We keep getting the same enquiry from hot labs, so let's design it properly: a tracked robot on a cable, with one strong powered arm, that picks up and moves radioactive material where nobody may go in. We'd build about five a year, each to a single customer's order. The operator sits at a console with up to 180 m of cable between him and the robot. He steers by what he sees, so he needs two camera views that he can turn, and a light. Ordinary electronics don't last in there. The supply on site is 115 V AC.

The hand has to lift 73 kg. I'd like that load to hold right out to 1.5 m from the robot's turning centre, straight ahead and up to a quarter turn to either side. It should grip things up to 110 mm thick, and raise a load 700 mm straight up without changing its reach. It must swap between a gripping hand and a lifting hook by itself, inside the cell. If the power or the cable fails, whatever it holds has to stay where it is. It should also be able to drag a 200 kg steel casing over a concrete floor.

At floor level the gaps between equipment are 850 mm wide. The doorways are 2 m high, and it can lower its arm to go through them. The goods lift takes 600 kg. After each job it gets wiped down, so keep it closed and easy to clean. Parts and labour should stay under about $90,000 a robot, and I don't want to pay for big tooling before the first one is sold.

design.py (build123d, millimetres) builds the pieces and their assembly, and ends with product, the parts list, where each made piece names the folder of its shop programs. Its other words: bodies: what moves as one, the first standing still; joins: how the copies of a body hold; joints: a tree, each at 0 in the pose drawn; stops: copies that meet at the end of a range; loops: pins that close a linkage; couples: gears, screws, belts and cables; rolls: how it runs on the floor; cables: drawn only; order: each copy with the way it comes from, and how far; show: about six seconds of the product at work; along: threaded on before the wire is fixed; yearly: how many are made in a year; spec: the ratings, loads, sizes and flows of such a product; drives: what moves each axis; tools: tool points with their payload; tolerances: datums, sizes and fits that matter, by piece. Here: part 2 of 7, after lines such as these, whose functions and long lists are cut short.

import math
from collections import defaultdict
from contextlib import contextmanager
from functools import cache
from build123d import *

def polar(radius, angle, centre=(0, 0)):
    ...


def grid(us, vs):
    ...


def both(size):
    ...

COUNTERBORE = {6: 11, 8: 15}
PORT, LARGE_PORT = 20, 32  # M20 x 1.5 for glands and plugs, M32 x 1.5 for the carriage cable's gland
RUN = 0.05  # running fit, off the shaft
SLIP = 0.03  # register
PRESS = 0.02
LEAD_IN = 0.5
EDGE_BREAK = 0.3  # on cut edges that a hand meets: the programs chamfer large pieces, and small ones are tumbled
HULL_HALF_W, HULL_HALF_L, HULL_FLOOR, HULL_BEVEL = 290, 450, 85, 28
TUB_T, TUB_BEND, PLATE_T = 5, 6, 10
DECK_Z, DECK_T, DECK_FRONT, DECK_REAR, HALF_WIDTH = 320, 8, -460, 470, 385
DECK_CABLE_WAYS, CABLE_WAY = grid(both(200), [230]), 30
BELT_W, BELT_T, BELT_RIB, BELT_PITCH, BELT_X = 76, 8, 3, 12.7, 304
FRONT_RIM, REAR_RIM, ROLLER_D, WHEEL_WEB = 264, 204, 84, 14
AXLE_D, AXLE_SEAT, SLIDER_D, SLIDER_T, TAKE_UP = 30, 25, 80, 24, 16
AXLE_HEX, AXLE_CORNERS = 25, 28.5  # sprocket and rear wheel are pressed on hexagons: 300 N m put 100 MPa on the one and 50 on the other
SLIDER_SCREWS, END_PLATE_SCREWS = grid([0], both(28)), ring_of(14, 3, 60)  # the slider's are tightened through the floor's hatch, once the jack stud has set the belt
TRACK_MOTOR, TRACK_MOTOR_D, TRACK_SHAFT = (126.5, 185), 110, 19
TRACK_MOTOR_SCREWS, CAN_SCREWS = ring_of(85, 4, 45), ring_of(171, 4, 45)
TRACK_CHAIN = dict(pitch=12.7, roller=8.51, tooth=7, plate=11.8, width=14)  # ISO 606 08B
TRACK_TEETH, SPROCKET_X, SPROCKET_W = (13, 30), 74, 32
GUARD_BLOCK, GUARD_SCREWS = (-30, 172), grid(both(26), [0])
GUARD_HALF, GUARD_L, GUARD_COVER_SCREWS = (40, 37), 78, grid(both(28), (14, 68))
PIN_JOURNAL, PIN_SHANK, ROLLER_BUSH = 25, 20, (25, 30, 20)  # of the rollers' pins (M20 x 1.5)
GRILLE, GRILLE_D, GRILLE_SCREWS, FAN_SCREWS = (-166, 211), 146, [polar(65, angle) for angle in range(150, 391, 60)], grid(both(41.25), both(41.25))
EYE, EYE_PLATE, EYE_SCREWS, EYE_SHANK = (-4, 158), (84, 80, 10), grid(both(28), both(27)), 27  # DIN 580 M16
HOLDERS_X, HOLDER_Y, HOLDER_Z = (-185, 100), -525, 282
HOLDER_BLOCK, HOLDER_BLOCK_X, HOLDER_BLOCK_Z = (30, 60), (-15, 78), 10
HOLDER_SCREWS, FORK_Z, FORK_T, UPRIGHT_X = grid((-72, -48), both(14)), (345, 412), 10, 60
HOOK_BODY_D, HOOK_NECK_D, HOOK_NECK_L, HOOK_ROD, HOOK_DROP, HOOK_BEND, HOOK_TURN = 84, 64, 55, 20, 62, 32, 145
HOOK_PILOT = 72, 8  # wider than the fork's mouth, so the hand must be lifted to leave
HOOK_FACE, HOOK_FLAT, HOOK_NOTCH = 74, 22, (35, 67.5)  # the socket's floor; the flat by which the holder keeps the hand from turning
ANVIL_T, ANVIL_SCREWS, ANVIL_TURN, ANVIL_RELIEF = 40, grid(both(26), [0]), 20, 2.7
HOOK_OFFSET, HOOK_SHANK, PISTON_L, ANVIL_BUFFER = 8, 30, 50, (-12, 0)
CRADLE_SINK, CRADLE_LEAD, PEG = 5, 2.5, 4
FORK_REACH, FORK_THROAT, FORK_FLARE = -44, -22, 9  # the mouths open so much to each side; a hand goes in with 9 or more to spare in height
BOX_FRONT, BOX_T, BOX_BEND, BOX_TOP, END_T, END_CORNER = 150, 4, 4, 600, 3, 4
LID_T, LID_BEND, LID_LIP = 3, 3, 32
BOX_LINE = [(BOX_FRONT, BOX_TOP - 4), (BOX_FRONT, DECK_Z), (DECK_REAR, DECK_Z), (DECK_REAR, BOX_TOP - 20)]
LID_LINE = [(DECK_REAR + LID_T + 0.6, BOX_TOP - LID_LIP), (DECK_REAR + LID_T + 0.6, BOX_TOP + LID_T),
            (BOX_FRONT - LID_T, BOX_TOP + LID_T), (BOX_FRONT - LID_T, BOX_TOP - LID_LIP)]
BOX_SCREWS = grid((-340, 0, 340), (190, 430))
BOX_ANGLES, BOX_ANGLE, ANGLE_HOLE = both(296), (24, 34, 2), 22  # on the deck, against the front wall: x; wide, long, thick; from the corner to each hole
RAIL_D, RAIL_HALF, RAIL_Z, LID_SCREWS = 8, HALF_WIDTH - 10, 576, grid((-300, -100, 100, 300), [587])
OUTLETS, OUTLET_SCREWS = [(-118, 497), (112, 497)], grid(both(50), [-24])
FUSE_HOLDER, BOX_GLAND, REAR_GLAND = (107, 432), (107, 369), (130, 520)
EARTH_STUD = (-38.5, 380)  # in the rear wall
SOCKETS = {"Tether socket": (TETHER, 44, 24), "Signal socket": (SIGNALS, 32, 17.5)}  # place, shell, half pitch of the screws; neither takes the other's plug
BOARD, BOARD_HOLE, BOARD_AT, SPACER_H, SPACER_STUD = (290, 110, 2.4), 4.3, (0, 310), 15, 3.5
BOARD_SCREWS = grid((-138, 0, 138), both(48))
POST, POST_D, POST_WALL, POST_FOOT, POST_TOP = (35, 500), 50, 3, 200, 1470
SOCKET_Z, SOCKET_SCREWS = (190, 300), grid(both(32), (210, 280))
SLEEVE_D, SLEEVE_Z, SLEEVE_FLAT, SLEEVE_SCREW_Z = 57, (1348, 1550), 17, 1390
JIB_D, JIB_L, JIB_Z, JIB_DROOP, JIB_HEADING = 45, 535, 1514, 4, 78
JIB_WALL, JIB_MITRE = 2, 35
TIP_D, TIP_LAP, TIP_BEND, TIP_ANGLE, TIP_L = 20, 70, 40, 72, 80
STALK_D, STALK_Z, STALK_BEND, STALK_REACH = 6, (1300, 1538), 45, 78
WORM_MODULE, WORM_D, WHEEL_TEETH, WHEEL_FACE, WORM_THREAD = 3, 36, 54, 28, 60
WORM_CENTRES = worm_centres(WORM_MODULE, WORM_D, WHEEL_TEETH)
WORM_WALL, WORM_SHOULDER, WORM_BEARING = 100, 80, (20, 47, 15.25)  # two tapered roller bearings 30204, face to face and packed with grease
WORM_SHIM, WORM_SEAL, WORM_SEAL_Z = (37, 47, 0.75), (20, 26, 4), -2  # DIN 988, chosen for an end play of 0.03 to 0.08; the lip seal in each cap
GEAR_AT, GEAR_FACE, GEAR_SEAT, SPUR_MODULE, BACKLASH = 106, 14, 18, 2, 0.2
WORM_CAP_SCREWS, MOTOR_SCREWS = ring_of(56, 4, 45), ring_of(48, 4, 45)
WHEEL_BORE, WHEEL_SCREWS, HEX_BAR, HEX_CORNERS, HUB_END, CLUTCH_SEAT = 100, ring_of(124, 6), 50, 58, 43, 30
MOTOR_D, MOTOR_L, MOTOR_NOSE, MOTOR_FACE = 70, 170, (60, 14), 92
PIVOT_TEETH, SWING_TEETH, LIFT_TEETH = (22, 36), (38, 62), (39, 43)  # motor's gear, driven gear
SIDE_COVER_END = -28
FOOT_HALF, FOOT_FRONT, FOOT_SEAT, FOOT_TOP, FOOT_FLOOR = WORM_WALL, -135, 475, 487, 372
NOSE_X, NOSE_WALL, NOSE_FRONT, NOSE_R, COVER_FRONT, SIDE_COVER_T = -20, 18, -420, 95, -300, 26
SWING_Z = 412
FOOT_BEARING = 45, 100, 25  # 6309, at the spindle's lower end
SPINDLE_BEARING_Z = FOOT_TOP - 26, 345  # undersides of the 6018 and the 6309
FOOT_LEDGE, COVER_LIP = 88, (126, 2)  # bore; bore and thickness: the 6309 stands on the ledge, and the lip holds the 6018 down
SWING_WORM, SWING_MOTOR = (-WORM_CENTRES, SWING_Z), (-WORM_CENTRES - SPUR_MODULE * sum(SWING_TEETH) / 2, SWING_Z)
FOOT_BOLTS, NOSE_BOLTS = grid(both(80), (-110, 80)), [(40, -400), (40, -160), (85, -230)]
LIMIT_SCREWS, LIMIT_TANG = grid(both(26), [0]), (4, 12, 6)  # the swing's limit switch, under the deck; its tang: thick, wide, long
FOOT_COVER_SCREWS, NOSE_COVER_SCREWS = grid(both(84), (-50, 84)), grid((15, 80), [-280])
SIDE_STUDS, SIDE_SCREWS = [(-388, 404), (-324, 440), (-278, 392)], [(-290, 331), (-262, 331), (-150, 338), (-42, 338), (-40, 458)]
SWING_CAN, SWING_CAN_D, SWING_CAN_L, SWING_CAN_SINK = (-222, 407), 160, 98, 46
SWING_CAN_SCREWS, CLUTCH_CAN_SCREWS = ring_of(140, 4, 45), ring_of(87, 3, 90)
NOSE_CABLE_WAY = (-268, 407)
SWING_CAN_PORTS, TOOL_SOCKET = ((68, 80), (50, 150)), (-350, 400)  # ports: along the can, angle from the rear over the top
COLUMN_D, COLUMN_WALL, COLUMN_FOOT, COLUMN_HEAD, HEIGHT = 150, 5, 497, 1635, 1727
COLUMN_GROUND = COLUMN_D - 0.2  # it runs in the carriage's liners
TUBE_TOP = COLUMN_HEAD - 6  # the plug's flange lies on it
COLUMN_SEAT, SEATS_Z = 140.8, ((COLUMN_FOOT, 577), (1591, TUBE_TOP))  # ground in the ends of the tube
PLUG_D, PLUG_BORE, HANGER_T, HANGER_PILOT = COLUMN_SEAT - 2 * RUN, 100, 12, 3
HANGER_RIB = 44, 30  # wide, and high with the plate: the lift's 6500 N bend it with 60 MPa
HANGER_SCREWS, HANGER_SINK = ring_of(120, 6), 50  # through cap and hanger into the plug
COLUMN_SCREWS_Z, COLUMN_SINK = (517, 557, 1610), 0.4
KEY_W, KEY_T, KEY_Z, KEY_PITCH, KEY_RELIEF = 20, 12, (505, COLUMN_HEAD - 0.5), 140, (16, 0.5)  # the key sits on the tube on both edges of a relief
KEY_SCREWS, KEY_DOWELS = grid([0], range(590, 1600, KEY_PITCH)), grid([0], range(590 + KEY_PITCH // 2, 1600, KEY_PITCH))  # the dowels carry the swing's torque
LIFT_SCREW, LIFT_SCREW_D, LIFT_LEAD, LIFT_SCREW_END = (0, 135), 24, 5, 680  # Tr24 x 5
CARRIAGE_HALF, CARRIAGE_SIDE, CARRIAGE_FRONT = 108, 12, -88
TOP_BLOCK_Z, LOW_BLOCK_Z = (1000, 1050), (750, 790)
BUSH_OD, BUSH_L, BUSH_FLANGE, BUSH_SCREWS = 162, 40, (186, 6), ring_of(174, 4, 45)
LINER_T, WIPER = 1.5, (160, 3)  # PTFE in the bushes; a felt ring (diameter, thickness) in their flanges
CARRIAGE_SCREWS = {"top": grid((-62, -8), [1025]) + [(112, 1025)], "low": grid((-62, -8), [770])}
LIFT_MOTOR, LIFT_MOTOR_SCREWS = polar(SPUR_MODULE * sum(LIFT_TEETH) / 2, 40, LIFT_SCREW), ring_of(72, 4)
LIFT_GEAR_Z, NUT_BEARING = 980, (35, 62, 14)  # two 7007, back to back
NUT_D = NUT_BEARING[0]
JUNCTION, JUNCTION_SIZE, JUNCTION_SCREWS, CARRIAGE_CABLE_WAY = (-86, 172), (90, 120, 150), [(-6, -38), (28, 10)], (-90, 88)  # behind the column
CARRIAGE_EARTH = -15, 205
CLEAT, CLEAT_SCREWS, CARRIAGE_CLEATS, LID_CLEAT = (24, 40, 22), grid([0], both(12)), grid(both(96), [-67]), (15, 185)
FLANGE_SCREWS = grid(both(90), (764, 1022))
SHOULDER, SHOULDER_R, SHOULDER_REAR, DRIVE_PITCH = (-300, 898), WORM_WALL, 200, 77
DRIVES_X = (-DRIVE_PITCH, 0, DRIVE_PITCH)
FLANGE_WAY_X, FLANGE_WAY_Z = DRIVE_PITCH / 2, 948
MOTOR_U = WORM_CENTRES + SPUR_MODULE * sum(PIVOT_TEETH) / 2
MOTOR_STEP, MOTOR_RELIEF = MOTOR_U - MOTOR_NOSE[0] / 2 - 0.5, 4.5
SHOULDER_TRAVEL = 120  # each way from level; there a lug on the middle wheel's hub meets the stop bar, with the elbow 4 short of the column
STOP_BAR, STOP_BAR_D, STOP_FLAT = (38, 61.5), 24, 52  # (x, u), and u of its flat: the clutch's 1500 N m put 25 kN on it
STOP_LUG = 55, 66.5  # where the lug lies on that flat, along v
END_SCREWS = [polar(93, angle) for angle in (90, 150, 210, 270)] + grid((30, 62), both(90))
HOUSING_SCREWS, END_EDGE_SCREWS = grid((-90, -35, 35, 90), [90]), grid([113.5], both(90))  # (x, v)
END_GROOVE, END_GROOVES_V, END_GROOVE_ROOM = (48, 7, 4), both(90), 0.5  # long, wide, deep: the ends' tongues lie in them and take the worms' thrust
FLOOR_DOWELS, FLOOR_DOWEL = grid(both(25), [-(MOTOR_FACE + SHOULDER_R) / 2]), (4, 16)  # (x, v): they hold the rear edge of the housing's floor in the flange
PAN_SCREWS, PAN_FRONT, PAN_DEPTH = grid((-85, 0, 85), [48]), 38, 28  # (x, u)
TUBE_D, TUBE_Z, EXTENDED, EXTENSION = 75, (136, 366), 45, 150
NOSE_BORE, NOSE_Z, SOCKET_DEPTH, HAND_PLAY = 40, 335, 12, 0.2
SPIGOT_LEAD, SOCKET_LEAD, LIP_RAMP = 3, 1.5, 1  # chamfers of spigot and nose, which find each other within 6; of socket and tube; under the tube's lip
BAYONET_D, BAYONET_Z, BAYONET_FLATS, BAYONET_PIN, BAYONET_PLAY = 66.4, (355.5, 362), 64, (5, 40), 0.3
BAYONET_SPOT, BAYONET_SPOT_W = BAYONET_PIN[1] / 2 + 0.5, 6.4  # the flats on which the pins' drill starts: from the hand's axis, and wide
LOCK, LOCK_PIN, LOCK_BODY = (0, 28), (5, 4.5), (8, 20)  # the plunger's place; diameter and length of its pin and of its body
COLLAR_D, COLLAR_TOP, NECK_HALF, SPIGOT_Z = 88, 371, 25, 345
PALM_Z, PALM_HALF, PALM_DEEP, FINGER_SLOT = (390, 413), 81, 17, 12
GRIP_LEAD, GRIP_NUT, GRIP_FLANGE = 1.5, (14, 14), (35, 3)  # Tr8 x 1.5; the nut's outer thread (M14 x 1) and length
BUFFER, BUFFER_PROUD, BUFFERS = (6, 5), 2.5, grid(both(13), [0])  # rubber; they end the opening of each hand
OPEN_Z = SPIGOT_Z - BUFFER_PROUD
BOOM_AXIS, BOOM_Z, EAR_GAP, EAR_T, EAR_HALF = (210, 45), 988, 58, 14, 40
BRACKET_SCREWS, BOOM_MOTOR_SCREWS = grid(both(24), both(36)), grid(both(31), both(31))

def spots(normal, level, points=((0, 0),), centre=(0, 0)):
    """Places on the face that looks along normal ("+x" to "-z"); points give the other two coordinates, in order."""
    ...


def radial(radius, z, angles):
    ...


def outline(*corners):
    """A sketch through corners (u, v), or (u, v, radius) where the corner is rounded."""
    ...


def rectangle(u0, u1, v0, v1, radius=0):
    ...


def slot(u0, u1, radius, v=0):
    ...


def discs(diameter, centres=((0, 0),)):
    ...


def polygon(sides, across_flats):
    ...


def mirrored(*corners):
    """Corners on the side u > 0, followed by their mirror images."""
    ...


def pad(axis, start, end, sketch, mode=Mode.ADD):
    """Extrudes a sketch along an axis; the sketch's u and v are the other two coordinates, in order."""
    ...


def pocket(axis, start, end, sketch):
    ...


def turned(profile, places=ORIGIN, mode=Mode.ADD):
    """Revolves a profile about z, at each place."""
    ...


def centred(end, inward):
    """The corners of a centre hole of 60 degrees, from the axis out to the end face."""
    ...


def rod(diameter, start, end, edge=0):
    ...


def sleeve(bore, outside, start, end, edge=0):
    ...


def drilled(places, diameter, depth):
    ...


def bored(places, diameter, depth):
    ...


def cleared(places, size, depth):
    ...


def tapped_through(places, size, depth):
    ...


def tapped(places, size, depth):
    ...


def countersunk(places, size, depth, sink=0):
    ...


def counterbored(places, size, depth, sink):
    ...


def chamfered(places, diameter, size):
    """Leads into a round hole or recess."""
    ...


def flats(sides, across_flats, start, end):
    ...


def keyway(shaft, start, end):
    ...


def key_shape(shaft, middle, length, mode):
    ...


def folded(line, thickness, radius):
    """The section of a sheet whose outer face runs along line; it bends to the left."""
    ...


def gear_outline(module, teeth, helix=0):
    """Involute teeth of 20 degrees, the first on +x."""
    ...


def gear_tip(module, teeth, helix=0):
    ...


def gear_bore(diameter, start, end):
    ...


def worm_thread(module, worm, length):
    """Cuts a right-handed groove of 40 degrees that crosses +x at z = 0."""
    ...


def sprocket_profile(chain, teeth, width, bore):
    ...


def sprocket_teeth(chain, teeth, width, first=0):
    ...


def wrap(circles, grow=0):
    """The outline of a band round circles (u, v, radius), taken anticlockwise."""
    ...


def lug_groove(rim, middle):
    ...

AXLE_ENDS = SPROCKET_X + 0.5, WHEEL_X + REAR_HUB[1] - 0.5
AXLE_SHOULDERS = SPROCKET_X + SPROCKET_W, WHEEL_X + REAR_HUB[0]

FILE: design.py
REAR_AXLE_PROFILE = [(0, AXLE_ENDS[0]), (AXLE_CORNERS, AXLE_ENDS[0], 2.5), (AXLE_CORNERS, AXLE_SHOULDERS[0]), (AXLE_D, AXLE_SHOULDERS[0], LEAD_IN),
                     (AXLE_D, AXLE_SHOULDERS[1], LEAD_IN), (AXLE_CORNERS, AXLE_SHOULDERS[1]), (AXLE_CORNERS, AXLE_ENDS[1], 2.5), (0, AXLE_ENDS[1])]


@cache
def make_rear_axle():
    with BuildPart() as axle:
        turned(REAR_AXLE_PROFILE)
        for shoulder, end in zip(AXLE_SHOULDERS, AXLE_ENDS):
            flats(6, AXLE_HEX + 2 * PRESS, shoulder, end)
        tapped(spots("-z", AXLE_ENDS[0]), 8, 18)
        tapped(spots("+z", AXLE_ENDS[1], END_PLATE_SCREWS), 5, 13)
    return axle.part


MOTOR_SPROCKET, SPROCKET_SCREW_Z = sprocket_profile(TRACK_CHAIN, TRACK_TEETH[0], SPROCKET_W, TRACK_SHAFT), SPROCKET_W - 6
AXLE_SPROCKET = sprocket_profile(TRACK_CHAIN, TRACK_TEETH[1], SPROCKET_W, AXLE_HEX - 1)


@cache
def make_motor_sprocket():
    with BuildPart() as sprocket:
        turned(MOTOR_SPROCKET)
        sprocket_teeth(TRACK_CHAIN, TRACK_TEETH[0], SPROCKET_W)
        keyway(TRACK_SHAFT, 0, SPROCKET_W)
        tapped_through(radial(MOTOR_SPROCKET[1][0] / 2, SPROCKET_SCREW_Z, [90]), 5, 12)
    return sprocket.part


@cache
def make_axle_sprocket():
    with BuildPart() as sprocket:
        turned(AXLE_SPROCKET)
        sprocket_teeth(TRACK_CHAIN, TRACK_TEETH[1], SPROCKET_W)
        pocket("z", 0, SPROCKET_W, polygon(6, AXLE_HEX))
    return sprocket.part


ROLLER = [(ROLLER_BUSH[1], 0, LEAD_IN), (ROLLER_D, 0, 2), *lug_groove(ROLLER_D, BELT_W / 2), (ROLLER_D, BELT_W, 2), (66, BELT_W), (62, BELT_W - 5), (ROLLER_BUSH[1], BELT_W - 5, LEAD_IN)]
ROLLER_STAND = BELT_X - HULL_HALF_W
PIN_SHOULDER, PIN_HEAD, PIN_END = ROLLER_STAND - 0.5, ROLLER_STAND + BELT_W - 4.5, -PLATE_T - 21
# The nut pulls the pin's shoulder onto the spacer, and that onto the hull: half the laden robot on one roller bends the shank with 125 MPa
ROLLER_PIN = [*centred(PIN_END, 1), (PIN_SHANK, PIN_END, 1.2), (PIN_SHANK, 2 - PLATE_T), (PIN_SHANK - SLIP, 2 - PLATE_T), (PIN_SHANK - SLIP, PIN_SHOULDER), (PIN_JOURNAL - RUN, PIN_SHOULDER, 0.3),
              (PIN_JOURNAL - RUN, PIN_HEAD), (34, PIN_HEAD), (34, ROLLER_STAND + BELT_W + 4, 1), (0, ROLLER_STAND + BELT_W + 4)]
ROLLER_SPACER = [(PIN_SHANK + 0.1, 0), (40, 0, LEAD_IN), (40, PIN_SHOULDER, LEAD_IN), (PIN_SHANK + 0.1, PIN_SHOULDER, 0.3)]


@cache
def make_roller():
    with BuildPart() as roller:
        turned(ROLLER)
    return roller.part


@cache
def make_roller_pin():
    with BuildPart() as pin:
        turned(ROLLER_PIN)
        flats(6, 30, ROLLER_STAND + BELT_W - 2, ROLLER_STAND + BELT_W + 4)
    return pin.part


@cache
def make_roller_spacer():
    with BuildPart() as spacer:
        turned(ROLLER_SPACER)
    return spacer.part


TRACK_CAN = [(152, 0, 1), (190, 0), (190, 80, 2), (0, 80), (0, 75), (152, 75)]


@cache
def make_track_motor_can():
    with BuildPart() as can:
        turned(TRACK_CAN)
        pocket("x", *both(95), rectangle(86, 100, *[ROLLER_STAND + BELT_W / 2 + z for z in both(11)]))  # the belt's lugs pass here
        tapped(spots("-z", 0, CAN_SCREWS), 6, 12)
    return can.part


@cache
def make_guard_block():
    with BuildPart() as block:
        pad("z", 0, GUARD_L, rectangle(*both(GUARD_HALF[0]), *both(GUARD_HALF[1]), 5))
        pocket("z", 0, 70, rectangle(*both(11), *both(30), 9))
        tapped(spots("-z", 0, GUARD_SCREWS), 10, 22)
        tapped(spots("+y", GUARD_HALF[1], GUARD_COVER_SCREWS), 4, 8)
    return block.part


@cache
def make_guard_cover():
    with BuildPart() as cover:
        pad("y", 0, 3, rectangle(*both(GUARD_HALF[0] - 2), 4, GUARD_L, 3))
        cleared(spots("+y", 3, GUARD_COVER_SCREWS), 4, 3)
    return cover.part


# ---------------------------------------------------------------- front fittings


@cache
def make_grille():
    with BuildPart() as grille:
        pad("z", 0, 2, discs(GRILLE_D) & rectangle(*both(80), -80, HOLDER_Z - 27.5 - GRILLE[1]))
        for v in range(-45, 38, 5):
            pocket("z", 0, 2, slot(*both(round(math.sqrt(52 ** 2 - v ** 2)) - 2), 1.3, v))
        cleared(spots("+z", 2, GRILLE_SCREWS), 5, 2)
    return grille.part


@cache
def make_eye_plate():
    with BuildPart() as plate:
        pad("z", 0, EYE_PLATE[2], rectangle(*both(EYE_PLATE[0] / 2), *both(EYE_PLATE[1] / 2), 3))
        cleared(spots("+z", EYE_PLATE[2], EYE_SCREWS), 8, EYE_PLATE[2])
        tapped_through(spots("+z", EYE_PLATE[2]), 16, EYE_PLATE[2])
    return plate.part


HOLDER_BACK = -HULL_HALF_L - PLATE_T - HOLDER_Y  # the pad's face, behind the tool's axis


@cache
def make_holder_pad():
    with BuildPart() as plate:
        pad("z", 0, PLATE_T, rectangle(-86, 80, *both(27), 10))
        cleared(spots("+z", PLATE_T, HOLDER_SCREWS), 8, PLATE_T)
    return plate.part


@cache
def make_holder_block():
    with BuildPart() as block:
        pad("x", *HOLDER_BLOCK_X, rectangle(HOLDER_BACK - HOLDER_BLOCK[0], HOLDER_BACK, *[HOLDER_BLOCK_Z + v for v in both(HOLDER_BLOCK[1] / 2)]))
    return block.part


@cache
def make_holder_upright():
    with BuildPart() as upright:
        pad("x", 0, PLATE_T, rectangle(HOLDER_BACK - 30, HOLDER_BACK - 3, HOLDER_Z + 40, FORK_Z[1] + FORK_T + 6, 3))
    return upright.part


def holder_fork(mouth, end, radius, start):
    pad("z", 0, FORK_T, outline((-58, FORK_REACH, 5), (UPRIGHT_X, FORK_REACH, 5), (UPRIGHT_X, HOLDER_BACK - 3), (start, HOLDER_BACK - 3, 30), (-58, 20, 30)))
    pocket("z", 0, FORK_T, mirrored((mouth / 2 + FORK_FLARE, FORK_REACH), (mouth / 2, FORK_THROAT), (mouth / 2, end, radius)))


@cache
def make_holder_seat():
    half = HOOK_NECK_D / 2 + 1
    with BuildPart() as fork:
        holder_fork(2 * half, half, half, -40)
        pocket("z", 0, FORK_T, discs(HOOK_PILOT[0] + 1))
    return fork.part


@cache
def make_holder_guide():
    with BuildPart() as fork:
        holder_fork(HOOK_BODY_D + 2, HOOK_FLAT + 0.5, 3, -30)
        drilled(spots("+z", FORK_T, [LOCK]), PEG - PRESS, FORK_T)  # its peg frees the hand's lock
    return fork.part


@cache
def make_holder_cradle():  # the finger hand hangs in it by its collar, and its neck can't turn
    with BuildPart() as fork:
        holder_fork(2 * NECK_HALF + 2, PALM_DEEP + 1, 2.5, -30)
        pocket("z", FORK_T - CRADLE_SINK, FORK_T, discs(COLLAR_D + 1))
        chamfered(spots("+z", FORK_T), COLLAR_D + 1, CRADLE_LEAD)
        drilled(spots("+z", FORK_T - CRADLE_SINK, [LOCK]), PEG - PRESS, FORK_T - CRADLE_SINK)
    return fork.part


@cache
def make_holder_rest():  # behind the hanging fingers
    with BuildPart() as rest:
        pad("z", 0, FORK_T, outline((-40, PALM_DEEP + 4, 10), (UPRIGHT_X, PALM_DEEP + 4, 6), (UPRIGHT_X, HOLDER_BACK - 3), (-40, HOLDER_BACK - 3, 25)))
    return rest.part


BAYONET_DEPTH = TUBE_Z[1] - BAYONET_Z[1] + BAYONET_PIN[0] / 2 + BAYONET_PLAY  # of the pins' axes, from the socket's floor
BAYONET_PINS_Y = both(BAYONET_D / 2 + BAYONET_PIN[0] / 2 + 2 * RUN)


def buffer_seats(places):
    drilled(places, BUFFER[0] + 0.1, BUFFER[1] - BUFFER_PROUD)


def bayonet_holes(collar, z):
    for y in BAYONET_PINS_Y:
        pocket("x", BAYONET_SPOT, collar / 2, slot(*sorted((y, math.copysign(collar / 2, y))), BAYONET_SPOT_W / 2, z))
        drilled(spots("+x", BAYONET_SPOT, [(y, z)]), BAYONET_PIN[0] - PRESS, 2 * BAYONET_SPOT)


HOOK_RING, PISTON_FOOT, PISTON_TOP = COLLAR_D + 2, BUFFER_PROUD - HOOK_NECK_L, HOOK_FACE + TUBE_Z[1] - OPEN_Z
HOOK_PIN_Z, HOOK_TOP = PISTON_FOOT + HOOK_SHANK / 2, HOOK_SHANK + ANVIL_T + BUFFER_PROUD
HOOK_BODY = [(NOSE_BORE, -HOOK_NECK_L, LEAD_IN), (HOOK_NECK_D, -HOOK_NECK_L, 1), (HOOK_NECK_D, -HOOK_PILOT[1]), (HOOK_PILOT[0], -HOOK_PILOT[1], SPIGOT_LEAD), (HOOK_PILOT[0], 0), (HOOK_BODY_D, 0, 1),
             (HOOK_BODY_D, HOOK_FACE), (HOOK_RING, HOOK_FACE), (HOOK_RING, HOOK_FACE + SOCKET_DEPTH, 1),
             (TUBE_D + HAND_PLAY, HOOK_FACE + SOCKET_DEPTH, SOCKET_LEAD), (TUBE_D + HAND_PLAY, HOOK_FACE), (NOSE_BORE + 2, HOOK_FACE), (NOSE_BORE + 2, HOOK_FACE - 5), (NOSE_BORE, HOOK_FACE - 5)]
ANVIL = Rot(0, 0, ANVIL_TURN)


@cache
def make_hook_body():
    with BuildPart() as body:
        turned(HOOK_BODY)
        pocket("z", *HOOK_NOTCH, rectangle(*both(HOOK_BODY_D), HOOK_FLAT, HOOK_BODY_D))
        drilled(spots("+z", HOOK_FACE, [LOCK]), LOCK_PIN[0] + 0.1, HOOK_FACE - HOOK_NOTCH[1])
        bayonet_holes(HOOK_RING, HOOK_FACE + BAYONET_DEPTH)
        tapped([ANVIL * spot for spot in spots("-z", -HOOK_NECK_L, ANVIL_SCREWS)], 6, 16)
        drilled([ANVIL * spot for spot in spots("-y", -HOOK_NECK_D / 2, [(HOOK_OFFSET, HOOK_PIN_Z)])], 7, 17)  # the hook's pin goes in here
    return body.part


HOOK_PISTON = [(0, PISTON_FOOT), (NOSE_BORE - 2 * RUN, PISTON_FOOT, 1), (NOSE_BORE - 2 * RUN, PISTON_L - HOOK_NECK_L, 1), (26, PISTON_L - HOOK_NECK_L), (26, PISTON_TOP, LEAD_IN),
               (8.5, PISTON_TOP), (8.5, PISTON_TOP - 80), (0, PISTON_TOP - 80)]


@cache
def make_hook_piston():  # the grip screw draws it up; the hook, off its centre, keeps it from turning
    with BuildPart() as piston:
        turned(HOOK_PISTON)
        tapped(spots("+z", PISTON_TOP), GRIP_NUT[0], GRIP_NUT[1] + 1.5)
        drilled(spots("-z", PISTON_FOOT, [(HOOK_OFFSET, 0)]), HOOK_ROD + 0.03, HOOK_SHANK + 2)
        drilled(spots("-y", -NOSE_BORE / 2, [(HOOK_OFFSET, HOOK_PIN_Z)]), 6 - PRESS, NOSE_BORE)
    return piston.part


@cache
def make_hook_anvil():
    with BuildPart() as anvil:
        pad("y", -20, 20, outline((-38, -8), (-34, 0), (36, 0), (36, -ANVIL_T), (-38, -ANVIL_T)))
        pocket("y", -20, 20, rectangle(-32.5, -17.5, -ANVIL_T - 10, 8 - ANVIL_T, 5.5))  # a bail lies in this notch
        pocket("z", -ANVIL_T, 0, slot(HOOK_OFFSET - ANVIL_RELIEF, HOOK_OFFSET, HOOK_ROD / 2 + 0.25))
        counterbored(spots("-z", -ANVIL_T, ANVIL_SCREWS), 6, ANVIL_T, 24)
        buffer_seats(spots("+z", 0, [ANVIL_BUFFER]))
    return anvil.part


@cache
def make_hook():
    with BuildPart() as hook:
        with BuildLine(Plane.XZ):
            Line((0, HOOK_TOP), (0, -HOOK_DROP))
            centre = (-HOOK_BEND, -HOOK_DROP)
            ThreePointArc(*[polar(HOOK_BEND, -HOOK_TURN * t, centre) for t in (0, 0.5, 1)])
        with BuildSketch(Plane.XY.offset(HOOK_TOP)):
            Circle(HOOK_ROD / 2)
        sweep()
        drilled(spots("+y", HOOK_ROD / 2, [(0, HOOK_TOP - HOOK_SHANK / 2)]), 6.1, HOOK_ROD)
    return hook.part


# ---------------------------------------------------------------- rear box and cable post


@cache
def make_box_shell():
    with BuildPart() as shell:
        pad("x", *both(HALF_WIDTH - END_T), folded(BOX_LINE, BOX_T, BOX_BEND))
        cleared(spots("+z", DECK_Z + BOX_T, BOX_SCREWS), 6, BOX_T)
        drilled(spots("+z", DECK_Z + BOX_T, DECK_CABLE_WAYS), CABLE_WAY, BOX_T)
        tapped_through(spots("+z", DECK_Z + BOX_T, BOARD_SCREWS, BOARD_AT), 4, BOX_T)
        drilled(spots("-y", BOX_FRONT, OUTLETS), 46, BOX_T)
        for outlet in OUTLETS:
            tapped_through(spots("-y", BOX_FRONT, OUTLET_SCREWS, outlet), 4, BOX_T)
        for socket, shell_d, pitch in SOCKETS.values():
            drilled(spots("+y", DECK_REAR, [socket]), shell_d + 2, BOX_T)
            tapped_through(spots("+y", DECK_REAR, grid(both(pitch), both(pitch)), socket), 4, BOX_T)
        drilled(spots("-y", BOX_FRONT, [FUSE_HOLDER, BOX_GLAND]), PORT + 0.5, BOX_T)
        drilled(spots("+y", DECK_REAR, [REAR_GLAND]), LARGE_PORT + 0.5, BOX_T)
        tapped_through(spots("-y", BOX_FRONT, LID_SCREWS) + spots("+y", DECK_REAR, [EARTH_STUD]), 4, BOX_T)
        tapped_through(spots("-y", BOX_FRONT, grid(BOX_ANGLES, [DECK_Z + ANGLE_HOLE])), 5, BOX_T)
    return shell.part


@cache
def make_box_end():
    with BuildPart() as end:
        pad("x", 0, END_T, rectangle(BOX_FRONT, DECK_REAR, DECK_Z, BOX_TOP, END_CORNER))
        chamfer(end.faces().filter_by(Axis.X).edges(), EDGE_BREAK)
    return end.part


@cache
def make_box_lid():
    with BuildPart() as lid:
        pad("x", *both(HALF_WIDTH), folded(LID_LINE, LID_T, LID_BEND))
        skin = [face for face in lid.faces() if face.normal_at().dot(face.center() - Vector(0, BOARD_AT[1], BOX_TOP - LID_LIP)) > 1 and abs(face.normal_at().X) < 0.1]
        chamfer([edge for face in skin for edge in face.edges() if abs(edge.center().X) > 1], EDGE_BREAK)
        cleared(spots("-y", BOX_FRONT - LID_T, LID_SCREWS), 4, LID_T)
        tapped_through(spots("+z", BOX_TOP + LID_T, CLEAT_SCREWS, LID_CLEAT), 4, LID_T)
    return lid.part


@cache
def make_lid_rail():
    with BuildPart() as rail:
        pad("x", *both(RAIL_HALF), discs(RAIL_D))
    return rail.part


@cache
def make_lid_clamp():
    rail = RAIL_Z - LID_SCREWS[0][1]
    with BuildPart() as clamp:
        pad("z", 0, 14, rectangle(*both(13), rail - 8, 7, 3))
        pocket("x", *both(13), rectangle(rail - RAIL_D / 2, rail + RAIL_D / 2, 0, RAIL_D))
        cleared(spots("+z", 14), 4, 14)
    return clamp.part


@cache
def make_terminal_board():
    with BuildPart() as board:
        pad("z", 0, BOARD[2], rectangle(*both(BOARD[0] / 2), *both(BOARD[1] / 2)))
        drilled(spots("+z", BOARD[2], BOARD_SCREWS), BOARD_HOLE, BOARD[2])
    return board.part


@cache
def make_post_socket():
    with BuildPart() as socket:
        pad("z", *SOCKET_Z, mirrored((42, HULL_HALF_L - POST[1]), (42, 40, 12)))
        bored(spots("+z", SOCKET_Z[1]), POST_D + 0.4, SOCKET_Z[1] - POST_FOOT)
        drilled(spots("-z", SOCKET_Z[0]), 9, POST_FOOT - SOCKET_Z[0])
        tapped(spots("-y", HULL_HALF_L - POST[1], SOCKET_SCREWS), 8, 17)
        tapped_through(spots("+y", 40, [(0, 260)]), 10, 20)
    return socket.part


@cache
def make_post():
    with BuildPart() as post:
        turned(sleeve(POST_D - 2 * POST_WALL, POST_D, POST_FOOT, POST_TOP))
    return post.part


POST_SLEEVE = [(POST_D + 0.4, SLEEVE_Z[0], LEAD_IN), (SLEEVE_D, SLEEVE_Z[0], LEAD_IN), (SLEEVE_D, SLEEVE_Z[1], 2), (0, SLEEVE_Z[1]), (0, POST_TOP), (POST_D + 0.4, POST_TOP)]


@cache
def make_post_sleeve():
    with BuildPart() as head:
        turned(POST_SLEEVE)
        pocket("y", -40, 40, rectangle(SLEEVE_FLAT, 40, JIB_Z - 28, SLEEVE_Z[1]))
        cleared(radial(SLEEVE_D / 2, SLEEVE_SCREW_Z, [-70]), 6, 6)
    return head.part


@cache
def make_jib():
    with BuildPart() as jib:
        pad("x", -JIB_D, JIB_L + JIB_D, discs(JIB_D) - discs(JIB_D - 2 * JIB_WALL))
        for x, mitre, keep in ((0, JIB_DROOP, Keep.TOP), (JIB_L, JIB_MITRE, Keep.BOTTOM)):
            split(bisect_by=Plane((x, 0, 0), z_dir=(math.cos(math.radians(mitre)), 0, math.sin(math.radians(mitre)))), keep=keep)
        chamfer(jib.faces().sort_by(Axis.X)[-1].outer_wire().edges(), EDGE_BREAK)
    return jib.part


@cache
def make_jib_gusset():
    drop = JIB_D / 2 / math.cos(math.radians(JIB_DROOP))
    under = lambda x: (x, JIB_Z - drop - (x - SLEEVE_FLAT) * math.tan(math.radians(JIB_DROOP)))
    with BuildPart() as gusset:
        pad("y", -2, 2, outline(under(SLEEVE_D / 2), (SLEEVE_D / 2, JIB_Z - 85), (SLEEVE_D / 2 + 5, JIB_Z - 85), (95, under(95)[1] - 5), under(95)))
    return gusset.part


@cache
def make_jib_tip():
    with BuildPart() as tip:
        with BuildLine(Plane.XZ):
            Line((-TIP_LAP, 0), (0, 0))
            knee = [polar(TIP_BEND, 90 - TIP_ANGLE * t, (0, -TIP_BEND)) for t in (0, 0.5, 1)]
            ThreePointArc(*knee)
            Line(knee[2], polar(TIP_L, -TIP_ANGLE, knee[2]))
        with BuildSketch(Plane.YZ.offset(-TIP_LAP)):
            Circle(TIP_D / 2)
        sweep()
    return tip.part


@cache
def make_microphone_stalk():
    with BuildPart() as stalk:
        with BuildLine(Plane.XZ):
            FilletPolyline((0, STALK_Z[0]), (0, STALK_Z[1]), (STALK_REACH, STALK_Z[1]), radius=STALK_BEND)
        with BuildSketch(Plane.XY.offset(STALK_Z[0])):
            Circle(STALK_D / 2)
        sweep()
    return stalk.part

# ---------------------------------------------------------------- worm drive

WORM = [*centred(-WORM_WALL - 5, 1), (WORM_BEARING[0], -WORM_WALL - 5, LEAD_IN), (WORM_BEARING[0], -WORM_SHOULDER), (28, -WORM_SHOULDER), (28, -WORM_THREAD / 2),
        (WORM_D + 2 * WORM_MODULE, -WORM_THREAD / 2), (WORM_D + 2 * WORM_MODULE, WORM_THREAD / 2), (28, WORM_THREAD / 2), (28, WORM_SHOULDER),
        (WORM_BEARING[0], WORM_SHOULDER), (WORM_BEARING[0], GEAR_AT, LEAD_IN), (GEAR_SEAT + PRESS, GEAR_AT), (GEAR_SEAT + PRESS, GEAR_AT + GEAR_FACE, LEAD_IN), *centred(GEAR_AT + GEAR_FACE, -1)[::-1]]


@cache
def make_worm():
    with BuildPart() as worm:
        turned(WORM)
        worm_thread(WORM_MODULE, WORM_D, WORM_THREAD)
        key_shape(GEAR_SEAT, GEAR_AT + GEAR_FACE / 2, 12, Mode.SUBTRACT)
    return worm.part


HUB_FLANGE = WHEEL_FACE / 2 + 12
WHEEL_HUB = [(HEX_BAR - 1, -WHEEL_FACE / 2), (WHEEL_BORE - 2 * RUN, -WHEEL_FACE / 2, LEAD_IN), (WHEEL_BORE - 2 * RUN, WHEEL_FACE / 2), (140, WHEEL_FACE / 2, LEAD_IN),
             (140, HUB_FLANGE, LEAD_IN), (80, HUB_FLANGE), (80, HUB_END, LEAD_IN), (HEX_BAR - 1, HUB_END)]


@cache
def make_wheel_hub():
    with BuildPart() as hub:
        turned(WHEEL_HUB)
        pocket("z", -WHEEL_FACE, HUB_END, polygon(6, HEX_BAR + RUN))
        tapped_through(spots("+z", HUB_FLANGE, WHEEL_SCREWS), 8, 12)
        tapped_through(radial(40, 35, [90]), 8, 16)
    return hub.part


WORM_CAP = [(38, -4), (WORM_BEARING[1] - 2 * RUN, -4, LEAD_IN), (WORM_BEARING[1] - 2 * RUN, 0), (69, 0), (69, 5, LEAD_IN), (WORM_BEARING[0] + 0.5, 5),
            (WORM_BEARING[0] + 0.5, WORM_SEAL_Z + WORM_SEAL[2]), (WORM_SEAL[1], WORM_SEAL_Z + WORM_SEAL[2]), (WORM_SEAL[1], WORM_SEAL_Z, LEAD_IN), (38, WORM_SEAL_Z)]


@cache
def make_worm_cap():
    with BuildPart() as cap:
        turned(WORM_CAP)
        countersunk(spots("+z", 5, WORM_CAP_SCREWS), 5, 5)
    return cap.part


def gear_blank(teeth, bore):
    return [(bore, 0, LEAD_IN), (gear_tip(SPUR_MODULE, teeth), 0), (gear_tip(SPUR_MODULE, teeth), GEAR_FACE), (bore, GEAR_FACE, LEAD_IN)]


def keyed_gear(teeth, bore):
    with BuildPart() as gear:
        pad("z", 0, GEAR_FACE, gear_outline(SPUR_MODULE, teeth))
        gear_bore(bore - PRESS, 0, GEAR_FACE)
        keyway(bore, 0, GEAR_FACE)
    return gear.part


@cache
def make_pivot_pinion():
    return keyed_gear(PIVOT_TEETH[0], GEAR_SEAT)


@cache
def make_pivot_gear():
    return keyed_gear(PIVOT_TEETH[1], GEAR_SEAT)


@cache
def make_swing_gear():
    return keyed_gear(SWING_TEETH[1], GEAR_SEAT)


@cache
def make_swing_pinion():
    with BuildPart() as gear:
        pad("z", 0, GEAR_FACE, gear_outline(SPUR_MODULE, SWING_TEETH[0]))
        gear_bore(CLUTCH_SEAT, 0, GEAR_FACE)
    return gear.part


@cache
def make_lift_pinion():
    return keyed_gear(LIFT_TEETH[0], GEAR_SEAT)


NUT_GEAR = [(NUT_D, 0, LEAD_IN), *gear_blank(LIFT_TEETH[1], NUT_D)[1:3], (43, GEAR_FACE), (43, TOP_BLOCK_Z[0] - LIFT_GEAR_Z), (NUT_D, TOP_BLOCK_Z[0] - LIFT_GEAR_Z)]


@cache
def make_lift_nut_gear():
    with BuildPart() as gear:
        pad("z", 0, GEAR_FACE, gear_outline(SPUR_MODULE, LIFT_TEETH[1]))
        turned(rod(NUT_GEAR[3][0], GEAR_FACE, NUT_GEAR[4][1]))
        bored(spots("-z", 0), NUT_D, NUT_GEAR[4][1])
    return gear.part


# ---------------------------------------------------------------- foot and column


@cache
def make_foot():
    with BuildPart() as foot:
        pad("z", DECK_Z, FOOT_SEAT, rectangle(*both(FOOT_HALF), FOOT_FRONT, FOOT_HALF))
        pocket("z", DECK_Z, FOOT_FLOOR - 10, rectangle(*both(62), -124, -64, 11))
        pocket("z", FOOT_FLOOR, FOOT_SEAT, discs(176) + rectangle(-70, 70, -126, -40, 12))
        bored(spots("+z", FOOT_FLOOR), FOOT_BEARING[1], FOOT_FLOOR - SPINDLE_BEARING_Z[1])  # 6309
        drilled(spots("-z", DECK_Z), FOOT_LEDGE, SPINDLE_BEARING_Z[1] - DECK_Z)
        for normal, sign in (("+x", 1), ("-x", -1)):
            bored(spots(normal, sign * FOOT_HALF, [SWING_WORM]), WORM_BEARING[1] - PRESS, 35)
            tapped(spots(normal, sign * FOOT_HALF, WORM_CAP_SCREWS, SWING_WORM), 5, 13)
        tapped(spots("-z", DECK_Z, FOOT_BOLTS), 12, 26)
        tapped(spots("+z", FOOT_SEAT, FOOT_COVER_SCREWS), 8, 15)
        tapped(spots("+x", FOOT_HALF, SIDE_SCREWS[3:]), 6, 11)
    return foot.part


@cache
def make_foot_nose():
    with BuildPart() as nose:
        pad("x", NOSE_X, FOOT_HALF, outline((NOSE_FRONT, DECK_Z), (FOOT_FRONT, DECK_Z), (FOOT_FRONT, FOOT_SEAT), (COVER_FRONT, FOOT_SEAT),
                                            (COVER_FRONT, FOOT_TOP), (NOSE_FRONT, FOOT_TOP, NOSE_R)))
        pocket("z", FOOT_FLOOR, FOOT_SEAT, rectangle(NOSE_X + NOSE_WALL, MOTOR_FACE, SWING_MOTOR[0] - 42, SWING_MOTOR[0] + 42, 11))  # motor bay
        pocket("z", DECK_Z, FOOT_FLOOR - 10, rectangle(NOSE_X + 10, 72, -240, -180, 11))
        pocket("z", DECK_Z, 430, rectangle(NOSE_X + NOSE_WALL, 72, -380, -252, 11))
        drilled(spots("-x", NOSE_X, [NOSE_CABLE_WAY]), 12, NOSE_WALL)
        drilled(spots("-x", NOSE_X, [SWING_MOTOR]), MOTOR_D + 4, NOSE_WALL + 3)
        drilled(spots("+x", FOOT_HALF, [SWING_MOTOR]), 25, FOOT_HALF - MOTOR_FACE)
        cleared(spots("+x", FOOT_HALF, MOTOR_SCREWS, SWING_MOTOR), 5, FOOT_HALF - MOTOR_FACE)
        tapped(spots("-x", NOSE_X, SWING_CAN_SCREWS, SWING_CAN), 6, 10)
        tapped_through(spots("-x", NOSE_X, [TOOL_SOCKET]), PORT, NOSE_WALL)
        tapped(spots("-z", DECK_Z, NOSE_BOLTS), 12, 26)
        tapped(spots("+z", FOOT_SEAT, NOSE_COVER_SCREWS), 8, 15)
        tapped(spots("+x", FOOT_HALF, SIDE_STUDS), 8, 15)
        tapped(spots("+x", FOOT_HALF, SIDE_SCREWS[:3]), 6, 11)
    return nose.part


@cache
def make_foot_cover():
    underside = SPINDLE_BEARING_Z[0] - 6
    with BuildPart() as cover:
        pad("z", FOOT_SEAT, FOOT_TOP, outline((NOSE_X, COVER_FRONT + 0.3), (FOOT_HALF, COVER_FRONT + 0.3), (FOOT_HALF, FOOT_HALF), (-FOOT_HALF, FOOT_HALF),
                                              (-FOOT_HALF, FOOT_FRONT), (NOSE_X, FOOT_FRONT, 9)))
        pad("z", underside, FOOT_SEAT, discs(176 - 2 * RUN))
        bored(spots("-z", underside), 140 - PRESS, FOOT_TOP - COVER_LIP[1] - underside)  # 6018
        drilled(spots("+z", FOOT_TOP), *COVER_LIP)
        countersunk(spots("+z", FOOT_TOP, FOOT_COVER_SCREWS + NOSE_COVER_SCREWS), 8, FOOT_TOP - FOOT_SEAT)
    return cover.part


@cache
def make_swing_gear_cover():
    with BuildPart() as cover:
        pad("x", 0, SIDE_COVER_T, outline((NOSE_FRONT, DECK_Z), (SIDE_COVER_END, DECK_Z), (SIDE_COVER_END, FOOT_TOP, 12), (NOSE_FRONT, FOOT_TOP, NOSE_R)))
        pocket("x", 0, SIDE_COVER_T - 5, wrap([(*SWING_MOTOR, 56), (*SWING_WORM, gear_tip(SPUR_MODULE, SWING_TEETH[1]) / 2 + 2)]))
        drilled(spots("+x", SIDE_COVER_T, [SWING_MOTOR]), 74, 5)
        countersunk(spots("-x", SIDE_COVER_T - 5, CLUTCH_CAN_SCREWS, SWING_MOTOR), 5, 5)
        cleared(spots("+x", SIDE_COVER_T, SIDE_STUDS), 8, SIDE_COVER_T)
        countersunk(spots("+x", SIDE_COVER_T, SIDE_SCREWS), 6, SIDE_COVER_T)
    return cover.part


CLUTCH_CAN = [(74, 0, 1), (100, 0), (100, 68, 4), (0, 68), (0, 62), (74, 62)]
SWING_CAN_PROFILE = [(120, 0, 1), (SWING_CAN_D, 0), (SWING_CAN_D, SWING_CAN_L, 6), (0, SWING_CAN_L), (0, SWING_CAN_L - 8), (120, SWING_CAN_L - 8)]


@cache
def make_clutch_can():
    with BuildPart() as can:
        turned(CLUTCH_CAN)
        tapped(spots("-z", 0, CLUTCH_CAN_SCREWS), 5, 13)
    return can.part


def swing_can_ports():
    return [radial(SWING_CAN_D / 2, z, [-angle])[0] for z, angle in SWING_CAN_PORTS]


@cache
def make_swing_motor_can():
    with BuildPart() as can:
        turned(SWING_CAN_PROFILE)
        drilled(spots("+z", SWING_CAN_L, SWING_CAN_SCREWS), COUNTERBORE[6], SWING_CAN_SINK)
        cleared(spots("-z", 0, SWING_CAN_SCREWS), 6, SWING_CAN_L - SWING_CAN_SINK + 2)
        tapped_through(swing_can_ports(), PORT, 24)
    return can.part


HUB_TOP = SWING_Z + HUB_END
SPINDLE = [(0, SPINDLE_BEARING_Z[1] - 7), (45, SPINDLE_BEARING_Z[1] - 7, 1), (45, SPINDLE_BEARING_Z[1] - 1.85), (42.5, SPINDLE_BEARING_Z[1] - 1.85), (42.5, SPINDLE_BEARING_Z[1]),
           (45, SPINDLE_BEARING_Z[1]), (45, SPINDLE_BEARING_Z[1] + FOOT_BEARING[2]), (56, SPINDLE_BEARING_Z[1] + FOOT_BEARING[2]), (56, HUB_TOP), (90, HUB_TOP, LEAD_IN),
           (90, SPINDLE_BEARING_Z[0] - 3.15), (86.5, SPINDLE_BEARING_Z[0] - 3.15), (86.5, SPINDLE_BEARING_Z[0]), (90, SPINDLE_BEARING_Z[0]), (90, FOOT_TOP - 2), (104, FOOT_TOP - 2),
           (104, FOOT_TOP + 1), (168, FOOT_TOP + 1, 1), (168, COLUMN_FOOT, 1), (PLUG_D, COLUMN_FOOT), (PLUG_D, 575, 2), (118, 575, 1), (118, 505), (0, 505)]


def column_screws(radius, heights):
    return [place for z in heights for place in radial(radius, z, range(45, 360, 90))]


@cache
def make_spindle():
    with BuildPart() as spindle:
        turned(SPINDLE)
        flats(6, HEX_BAR, SPINDLE_BEARING_Z[1] + FOOT_BEARING[2], HUB_TOP)
        pocket("z", SPINDLE[0][1], SPINDLE[0][1] + LIMIT_TANG[2] + 0.5, slot(*both(LIMIT_TANG[1] / 2), LIMIT_TANG[0] / 2 + RUN))
        tapped_through(column_screws(PLUG_D / 2, COLUMN_SCREWS_Z[:2]), 6, 14)
    return spindle.part


@cache
def make_column():
    with BuildPart() as column:
        turned(sleeve(COLUMN_D - 2 * COLUMN_WALL, COLUMN_GROUND, COLUMN_FOOT, TUBE_TOP))
        for heights in SEATS_Z:
            pocket("z", *heights, discs(COLUMN_SEAT))
        countersunk(column_screws(COLUMN_GROUND / 2, COLUMN_SCREWS_Z), 6, COLUMN_WALL + 1, COLUMN_SINK)
        tapped_through(spots("+y", COLUMN_GROUND / 2, KEY_SCREWS), 5, COLUMN_WALL)
        drilled(spots("+y", COLUMN_GROUND / 2, KEY_DOWELS), 8 - PRESS, COLUMN_WALL + 0.1)
    return column.part


@cache
def make_column_key():
    with BuildPart() as key:
        pad("z", *KEY_Z, rectangle(*both(KEY_W / 2), 0, KEY_T))
        pocket("z", *KEY_Z, rectangle(*both(KEY_RELIEF[0] / 2), 0, KEY_RELIEF[1]))
        countersunk(spots("+y", KEY_T, KEY_SCREWS), 5, KEY_T)
        drilled(spots("+y", KEY_T, KEY_DOWELS), 8 - PRESS, KEY_T)
    return key.part


COLUMN_PLUG = [(PLUG_BORE, SEATS_Z[1][0] + 2, 1), (PLUG_D, SEATS_Z[1][0] + 2, 2), (PLUG_D, TUBE_TOP), (COLUMN_D - 1, TUBE_TOP), (COLUMN_D - 1, COLUMN_HEAD, LEAD_IN), (PLUG_BORE, COLUMN_HEAD, 1)]


@cache
def make_column_plug():
    with BuildPart() as plug:
        turned(COLUMN_PLUG)
        tapped(spots("+z", COLUMN_HEAD, HANGER_SCREWS), 8, 20)
        tapped(column_screws(PLUG_D / 2, COLUMN_SCREWS_Z[2:]), 6, 14)
    return plug.part


@cache
def make_screw_hanger():
    wide, high = HANGER_RIB
    with BuildPart() as hanger:
        pad("z", 0, HANGER_T, wrap([(0, 0, COLUMN_D / 2), (60, 110, 12), (*LIFT_SCREW, 24)]))
        pad("z", -HANGER_PILOT, HANGER_T + HANGER_PILOT, discs(PLUG_BORE - 4 * RUN))
        pad("z", HANGER_T, high, Rot(0, 0, 90) * slot(-24, LIFT_SCREW[1], wide / 2))
        fillet([edge for edge in hanger.edges().filter_by(Axis.Z) if abs(edge.center().Z - HANGER_T - HANGER_PILOT / 2) < 0.1 and abs(abs(edge.center().X) - wide / 2) < 0.1], 3.2)
        cleared(spots("+z", high, [LIFT_SCREW]), 16, high)
        cleared(spots("+z", HANGER_T, HANGER_SCREWS), 8, HANGER_T)
    return hanger.part


CAP_SEAT, RIB_TOP = COLUMN_HEAD + HANGER_T, COLUMN_HEAD + HANGER_RIB[1]
COLUMN_CAP = [(PLUG_BORE, CAP_SEAT, 1), (COLUMN_D - 2, CAP_SEAT, LEAD_IN), (COLUMN_D - 2, HEIGHT, 2), (0, HEIGHT), (0, HEIGHT - 8), (PLUG_BORE, HEIGHT - 8)]


@cache
def make_column_cap():
    with BuildPart() as cap:
        turned(COLUMN_CAP)
        pocket("z", CAP_SEAT, RIB_TOP + 0.5, rectangle(*both(HANGER_RIB[0] / 2 + 1.5), 0, COLUMN_D))
        counterbored(spots("+z", HEIGHT, HANGER_SCREWS), 8, HEIGHT - CAP_SEAT, HANGER_SINK)
    return cap.part


# ---------------------------------------------------------------- carriage


def carriage_block(heights, plan, row, face):
    pad("z", *heights, plan)
    bored(face, BUSH_OD, heights[1] - heights[0])
    pocket("z", *heights, rectangle(*both(KEY_W / 2 + 4), 60, COLUMN_D / 2 + KEY_T + 3, 6))
    tapped([face[0] * Pos(*p) for p in BUSH_SCREWS], 5, 12)
    tapped(spots("+x", CARRIAGE_HALF, CARRIAGE_SCREWS[row]) + spots("-x", -CARRIAGE_HALF, CARRIAGE_SCREWS[row]), 8, 15)
    tapped(spots("-y", CARRIAGE_FRONT, [p for p in FLANGE_SCREWS if heights[0] < p[1] < heights[1]]), 10, 15)


@cache
def make_carriage_top():
    plan = outline((-CARRIAGE_HALF, CARRIAGE_FRONT), (CARRIAGE_HALF, CARRIAGE_FRONT), (CARRIAGE_HALF, 238, 40), (0, 238, 30), (-CARRIAGE_HALF, 180, 20))
    with BuildPart() as block:
        carriage_block(TOP_BLOCK_Z, plan, "top", spots("+z", TOP_BLOCK_Z[1]))
        bored(spots("-z", TOP_BLOCK_Z[0], [LIFT_SCREW]) + spots("+z", TOP_BLOCK_Z[1], [LIFT_SCREW]), NUT_BEARING[1] - PRESS, NUT_BEARING[2])
        drilled(spots("+z", TOP_BLOCK_Z[1], [LIFT_SCREW]), 52, 50)
        drilled(spots("+z", TOP_BLOCK_Z[1], [LIFT_MOTOR, CARRIAGE_CABLE_WAY]), 25, 50)
        counterbored(spots("-z", TOP_BLOCK_Z[0], LIFT_MOTOR_SCREWS, LIFT_MOTOR), 6, 50, 30)
        counterbored(spots("-z", TOP_BLOCK_Z[0], JUNCTION_SCREWS, JUNCTION), 6, 50, 30)
        tapped(spots("+z", TOP_BLOCK_Z[1], [CARRIAGE_EARTH]), 4, 9)
        for cleat in CARRIAGE_CLEATS:
            tapped(spots("+z", TOP_BLOCK_Z[1], CLEAT_SCREWS, cleat), 4, 9)
    return block.part


@cache
def make_cleat():
    with BuildPart() as cleat:
        pad("z", 0, CLEAT[2], rectangle(*both(CLEAT[0] / 2), *both(CLEAT[1] / 2), 2))
        countersunk(spots("+z", CLEAT[2], CLEAT_SCREWS), 4, CLEAT[2])
    return cleat.part


@cache
def make_carriage_bottom():
    plan = mirrored((CARRIAGE_HALF, CARRIAGE_FRONT), (CARRIAGE_HALF, 20, 10), (60, 102, 40))
    with BuildPart() as block:
        carriage_block(LOW_BLOCK_Z, plan, "low", spots("-z", LOW_BLOCK_Z[0]))
    return block.part


@cache
def make_carriage_side():
    with BuildPart() as side:
        pad("x", 0, CARRIAGE_SIDE, outline((CARRIAGE_FRONT, LOW_BLOCK_Z[0]), (12, LOW_BLOCK_Z[0], 6), (22, 831, 20), (100, 899, 20), (126, 899, 6),
                                           (126, TOP_BLOCK_Z[1]), (CARRIAGE_FRONT, TOP_BLOCK_Z[1])))
        cleared(spots("+x", CARRIAGE_SIDE, sum(CARRIAGE_SCREWS.values(), [])), 8, CARRIAGE_SIDE)
        tapped_through(spots("+x", CARRIAGE_SIDE, BRACKET_SCREWS, (BOOM_AXIS[1], BOOM_Z)), 8, CARRIAGE_SIDE)
    return side.part


BUSH_BORE, WIPER_Z = COLUMN_D + 2 * LINER_T, BUSH_FLANGE[1] - WIPER[1] - 0.5
CARRIAGE_BUSH = [(BUSH_BORE, -BUSH_L, LEAD_IN), (BUSH_OD - 2 * RUN, -BUSH_L, LEAD_IN), (BUSH_OD - 2 * RUN, 0), (BUSH_FLANGE[0], 0), (*BUSH_FLANGE, LEAD_IN),
                 (WIPER[0], BUSH_FLANGE[1]), (WIPER[0], WIPER_Z), (BUSH_BORE, WIPER_Z)]


@cache
def make_carriage_bush():
    with BuildPart() as bush:
        turned(CARRIAGE_BUSH)
        pocket("z", -BUSH_L, BUSH_FLANGE[1], rectangle(*both(KEY_W / 2 + 0.15), 60, COLUMN_D / 2 + KEY_T + 2.5, 2.5))
        countersunk(spots("+z", BUSH_FLANGE[1], BUSH_SCREWS), 5, BUSH_FLANGE[1])
    return bush.part


# ---------------------------------------------------------------- shoulder


def shoulder_outline():
    return outline((-SHOULDER_R, -SHOULDER_R, SHOULDER_R), (SHOULDER_REAR, -SHOULDER_R), (SHOULDER_REAR, SHOULDER_R), (-SHOULDER_R, SHOULDER_R, SHOULDER_R))


def beside_worms(length, width):
    lower, upper = (slot(WORM_CENTRES - (length - width) / 2, WORM_CENTRES + (length - width) / 2, width / 2, v) for v in END_GROOVES_V)
    return lower + upper


@cache
def make_shoulder_housing():
    room = WORM_SHOULDER
    with BuildPart() as housing:
        pad("x", *both(CARRIAGE_HALF), shoulder_outline())
        pocket("x", *both(CARRIAGE_HALF), discs(174) + rectangle(0, SHOULDER_REAR, -room, room))
        for x in DRIVES_X:  # seats of the three drives
            pocket("z", -SHOULDER_R, -room, rectangle(x - 11, x + 11, MOTOR_U - 11, SHOULDER_REAR + 11, 11))
            cleared(spots("-z", -SHOULDER_R, MOTOR_SCREWS, (x, MOTOR_U)), 5, 20)
            for normal, sign in (("+z", 1), ("-z", -1)):
                bored(spots(normal, sign * SHOULDER_R, [(x, WORM_CENTRES)]), WORM_BEARING[1] - PRESS, 20)
                tapped(spots(normal, sign * SHOULDER_R, WORM_CAP_SCREWS, (x, WORM_CENTRES)), 5, 13)
        pocket("x", *both(CARRIAGE_HALF), rectangle(MOTOR_STEP, SHOULDER_REAR, -MOTOR_FACE, 0))
        for side in (1, -1):
            pocket("x", side * (CARRIAGE_HALF - END_GROOVE[2]), side * CARRIAGE_HALF, beside_worms(*END_GROOVE[:2]))
        tapped(spots("+x", CARRIAGE_HALF, END_SCREWS) + spots("-x", -CARRIAGE_HALF, END_SCREWS), 5, 10)
        tapped(spots("+y", SHOULDER_REAR, HOUSING_SCREWS), 8, 15)
        drilled(spots("+y", SHOULDER_REAR, FLOOR_DOWELS), FLOOR_DOWEL[0] - PRESS, FLOOR_DOWEL[1] / 2)
        tapped(spots("-z", -SHOULDER_R, PAN_SCREWS), 5, 9)
        bored(spots("+z", SHOULDER_R, [STOP_BAR]) + spots("-z", -SHOULDER_R, [STOP_BAR]), STOP_BAR_D - PRESS, SHOULDER_R - room)
    return housing.part


@cache
def make_shoulder_end():
    inner, outer = CARRIAGE_HALF, CARRIAGE_HALF + CARRIAGE_SIDE
    length, width, depth = END_GROOVE
    with BuildPart() as end:
        pad("z", inner, outer, shoulder_outline())
        pad("z", 100, inner, discs(174 - 2 * RUN) & rectangle(-90, 90, *both(79)))
        pad("z", inner - depth + END_GROOVE_ROOM, inner, beside_worms(length - 2 * END_GROOVE_ROOM, width - 2 * RUN))
        pocket("z", inner, inner + MOTOR_RELIEF, rectangle(MOTOR_U - 28, SHOULDER_REAR + 20, *both(WORM_SHOULDER), 11))  # room for the outer motor
        bored(spots("-z", 100), 100 - PRESS, 16)  # 6914
        drilled(spots("+z", outer), 88, 4)
        countersunk(spots("+z", outer, END_SCREWS), 5, CARRIAGE_SIDE)
        tapped(spots("+x", SHOULDER_REAR, [(v, x) for x, v in END_EDGE_SCREWS]), 5, 15)
    return end.part


STOP_BAR_PROFILE = rod(STOP_BAR_D + 0.05, *both(SHOULDER_R), 1)  # a drive fit in the housing


@cache
def make_stop_bar():
    with BuildPart() as bar:
        turned(STOP_BAR_PROFILE)
        pocket("z", *both(WORM_SHOULDER - 2), rectangle(*both(STOP_BAR_D), -STOP_BAR_D, STOP_FLAT - STOP_BAR[1]))
    return bar.part


SHOULDER_WHEEL_TURN = Rot(0, 0, 30)


@cache
def make_shoulder_hub():
    flange, normal = HUB_FLANGE - 1, 180 - SHOULDER_TRAVEL
    flank = [(30, 26), *[polar(v, normal - 90, polar(STOP_FLAT, normal)) for v in STOP_LUG]]
    with BuildPart() as hub:
        pad("z", *both(WHEEL_FACE / 2), discs(WHEEL_BORE - 2 * RUN))
        pad("z", WHEEL_FACE / 2, flange, discs(140))
        pad("z", flange, HUB_END, discs(80) + outline(*[(u, -v) for u, v in flank], *flank[::-1]))
        fillet([edge for edge in hub.edges().filter_by(Axis.Z) if edge.center().Z > flange and 25 < edge.center().X < 35 and abs(edge.center().Y) > 20], 11)
        pocket("z", -WHEEL_FACE, HUB_END, polygon(6, HEX_BAR + RUN))
        tapped_through([SHOULDER_WHEEL_TURN * spot for spot in spots("+z", flange, WHEEL_SCREWS)], 8, flange - WHEEL_FACE / 2)
        tapped_through(radial(40, 35, [90]), 8, 16)
    return hub.part


def end_edge_screws():
    return spots("+y", CARRIAGE_FRONT, [(side * x, v) for x, v in END_EDGE_SCREWS for side in (1, -1)], (0, SHOULDER[1]))


@cache
def make_shoulder_flange():
    half = CARRIAGE_HALF + CARRIAGE_SIDE
    with BuildPart() as flange:
        pad("y", SHOULDER[0] + SHOULDER_REAR, CARRIAGE_FRONT, rectangle(-half, half, LOW_BLOCK_Z[0], TOP_BLOCK_Z[1], 4))
        countersunk(spots("-y", SHOULDER[0] + SHOULDER_REAR, FLANGE_SCREWS), 10, 12)
        countersunk(spots("+y", CARRIAGE_FRONT, HOUSING_SCREWS, (0, SHOULDER[1])), 8, 12)
        countersunk(end_edge_screws(), 5, 12)
        drilled(spots("+y", CARRIAGE_FRONT, FLOOR_DOWELS, (0, SHOULDER[1])), FLOOR_DOWEL[0] + SLIP, 12)
        drilled(spots("+y", CARRIAGE_FRONT, grid(both(FLANGE_WAY_X), [FLANGE_WAY_Z])), 24, 12)  # cable ways
    return flange.part
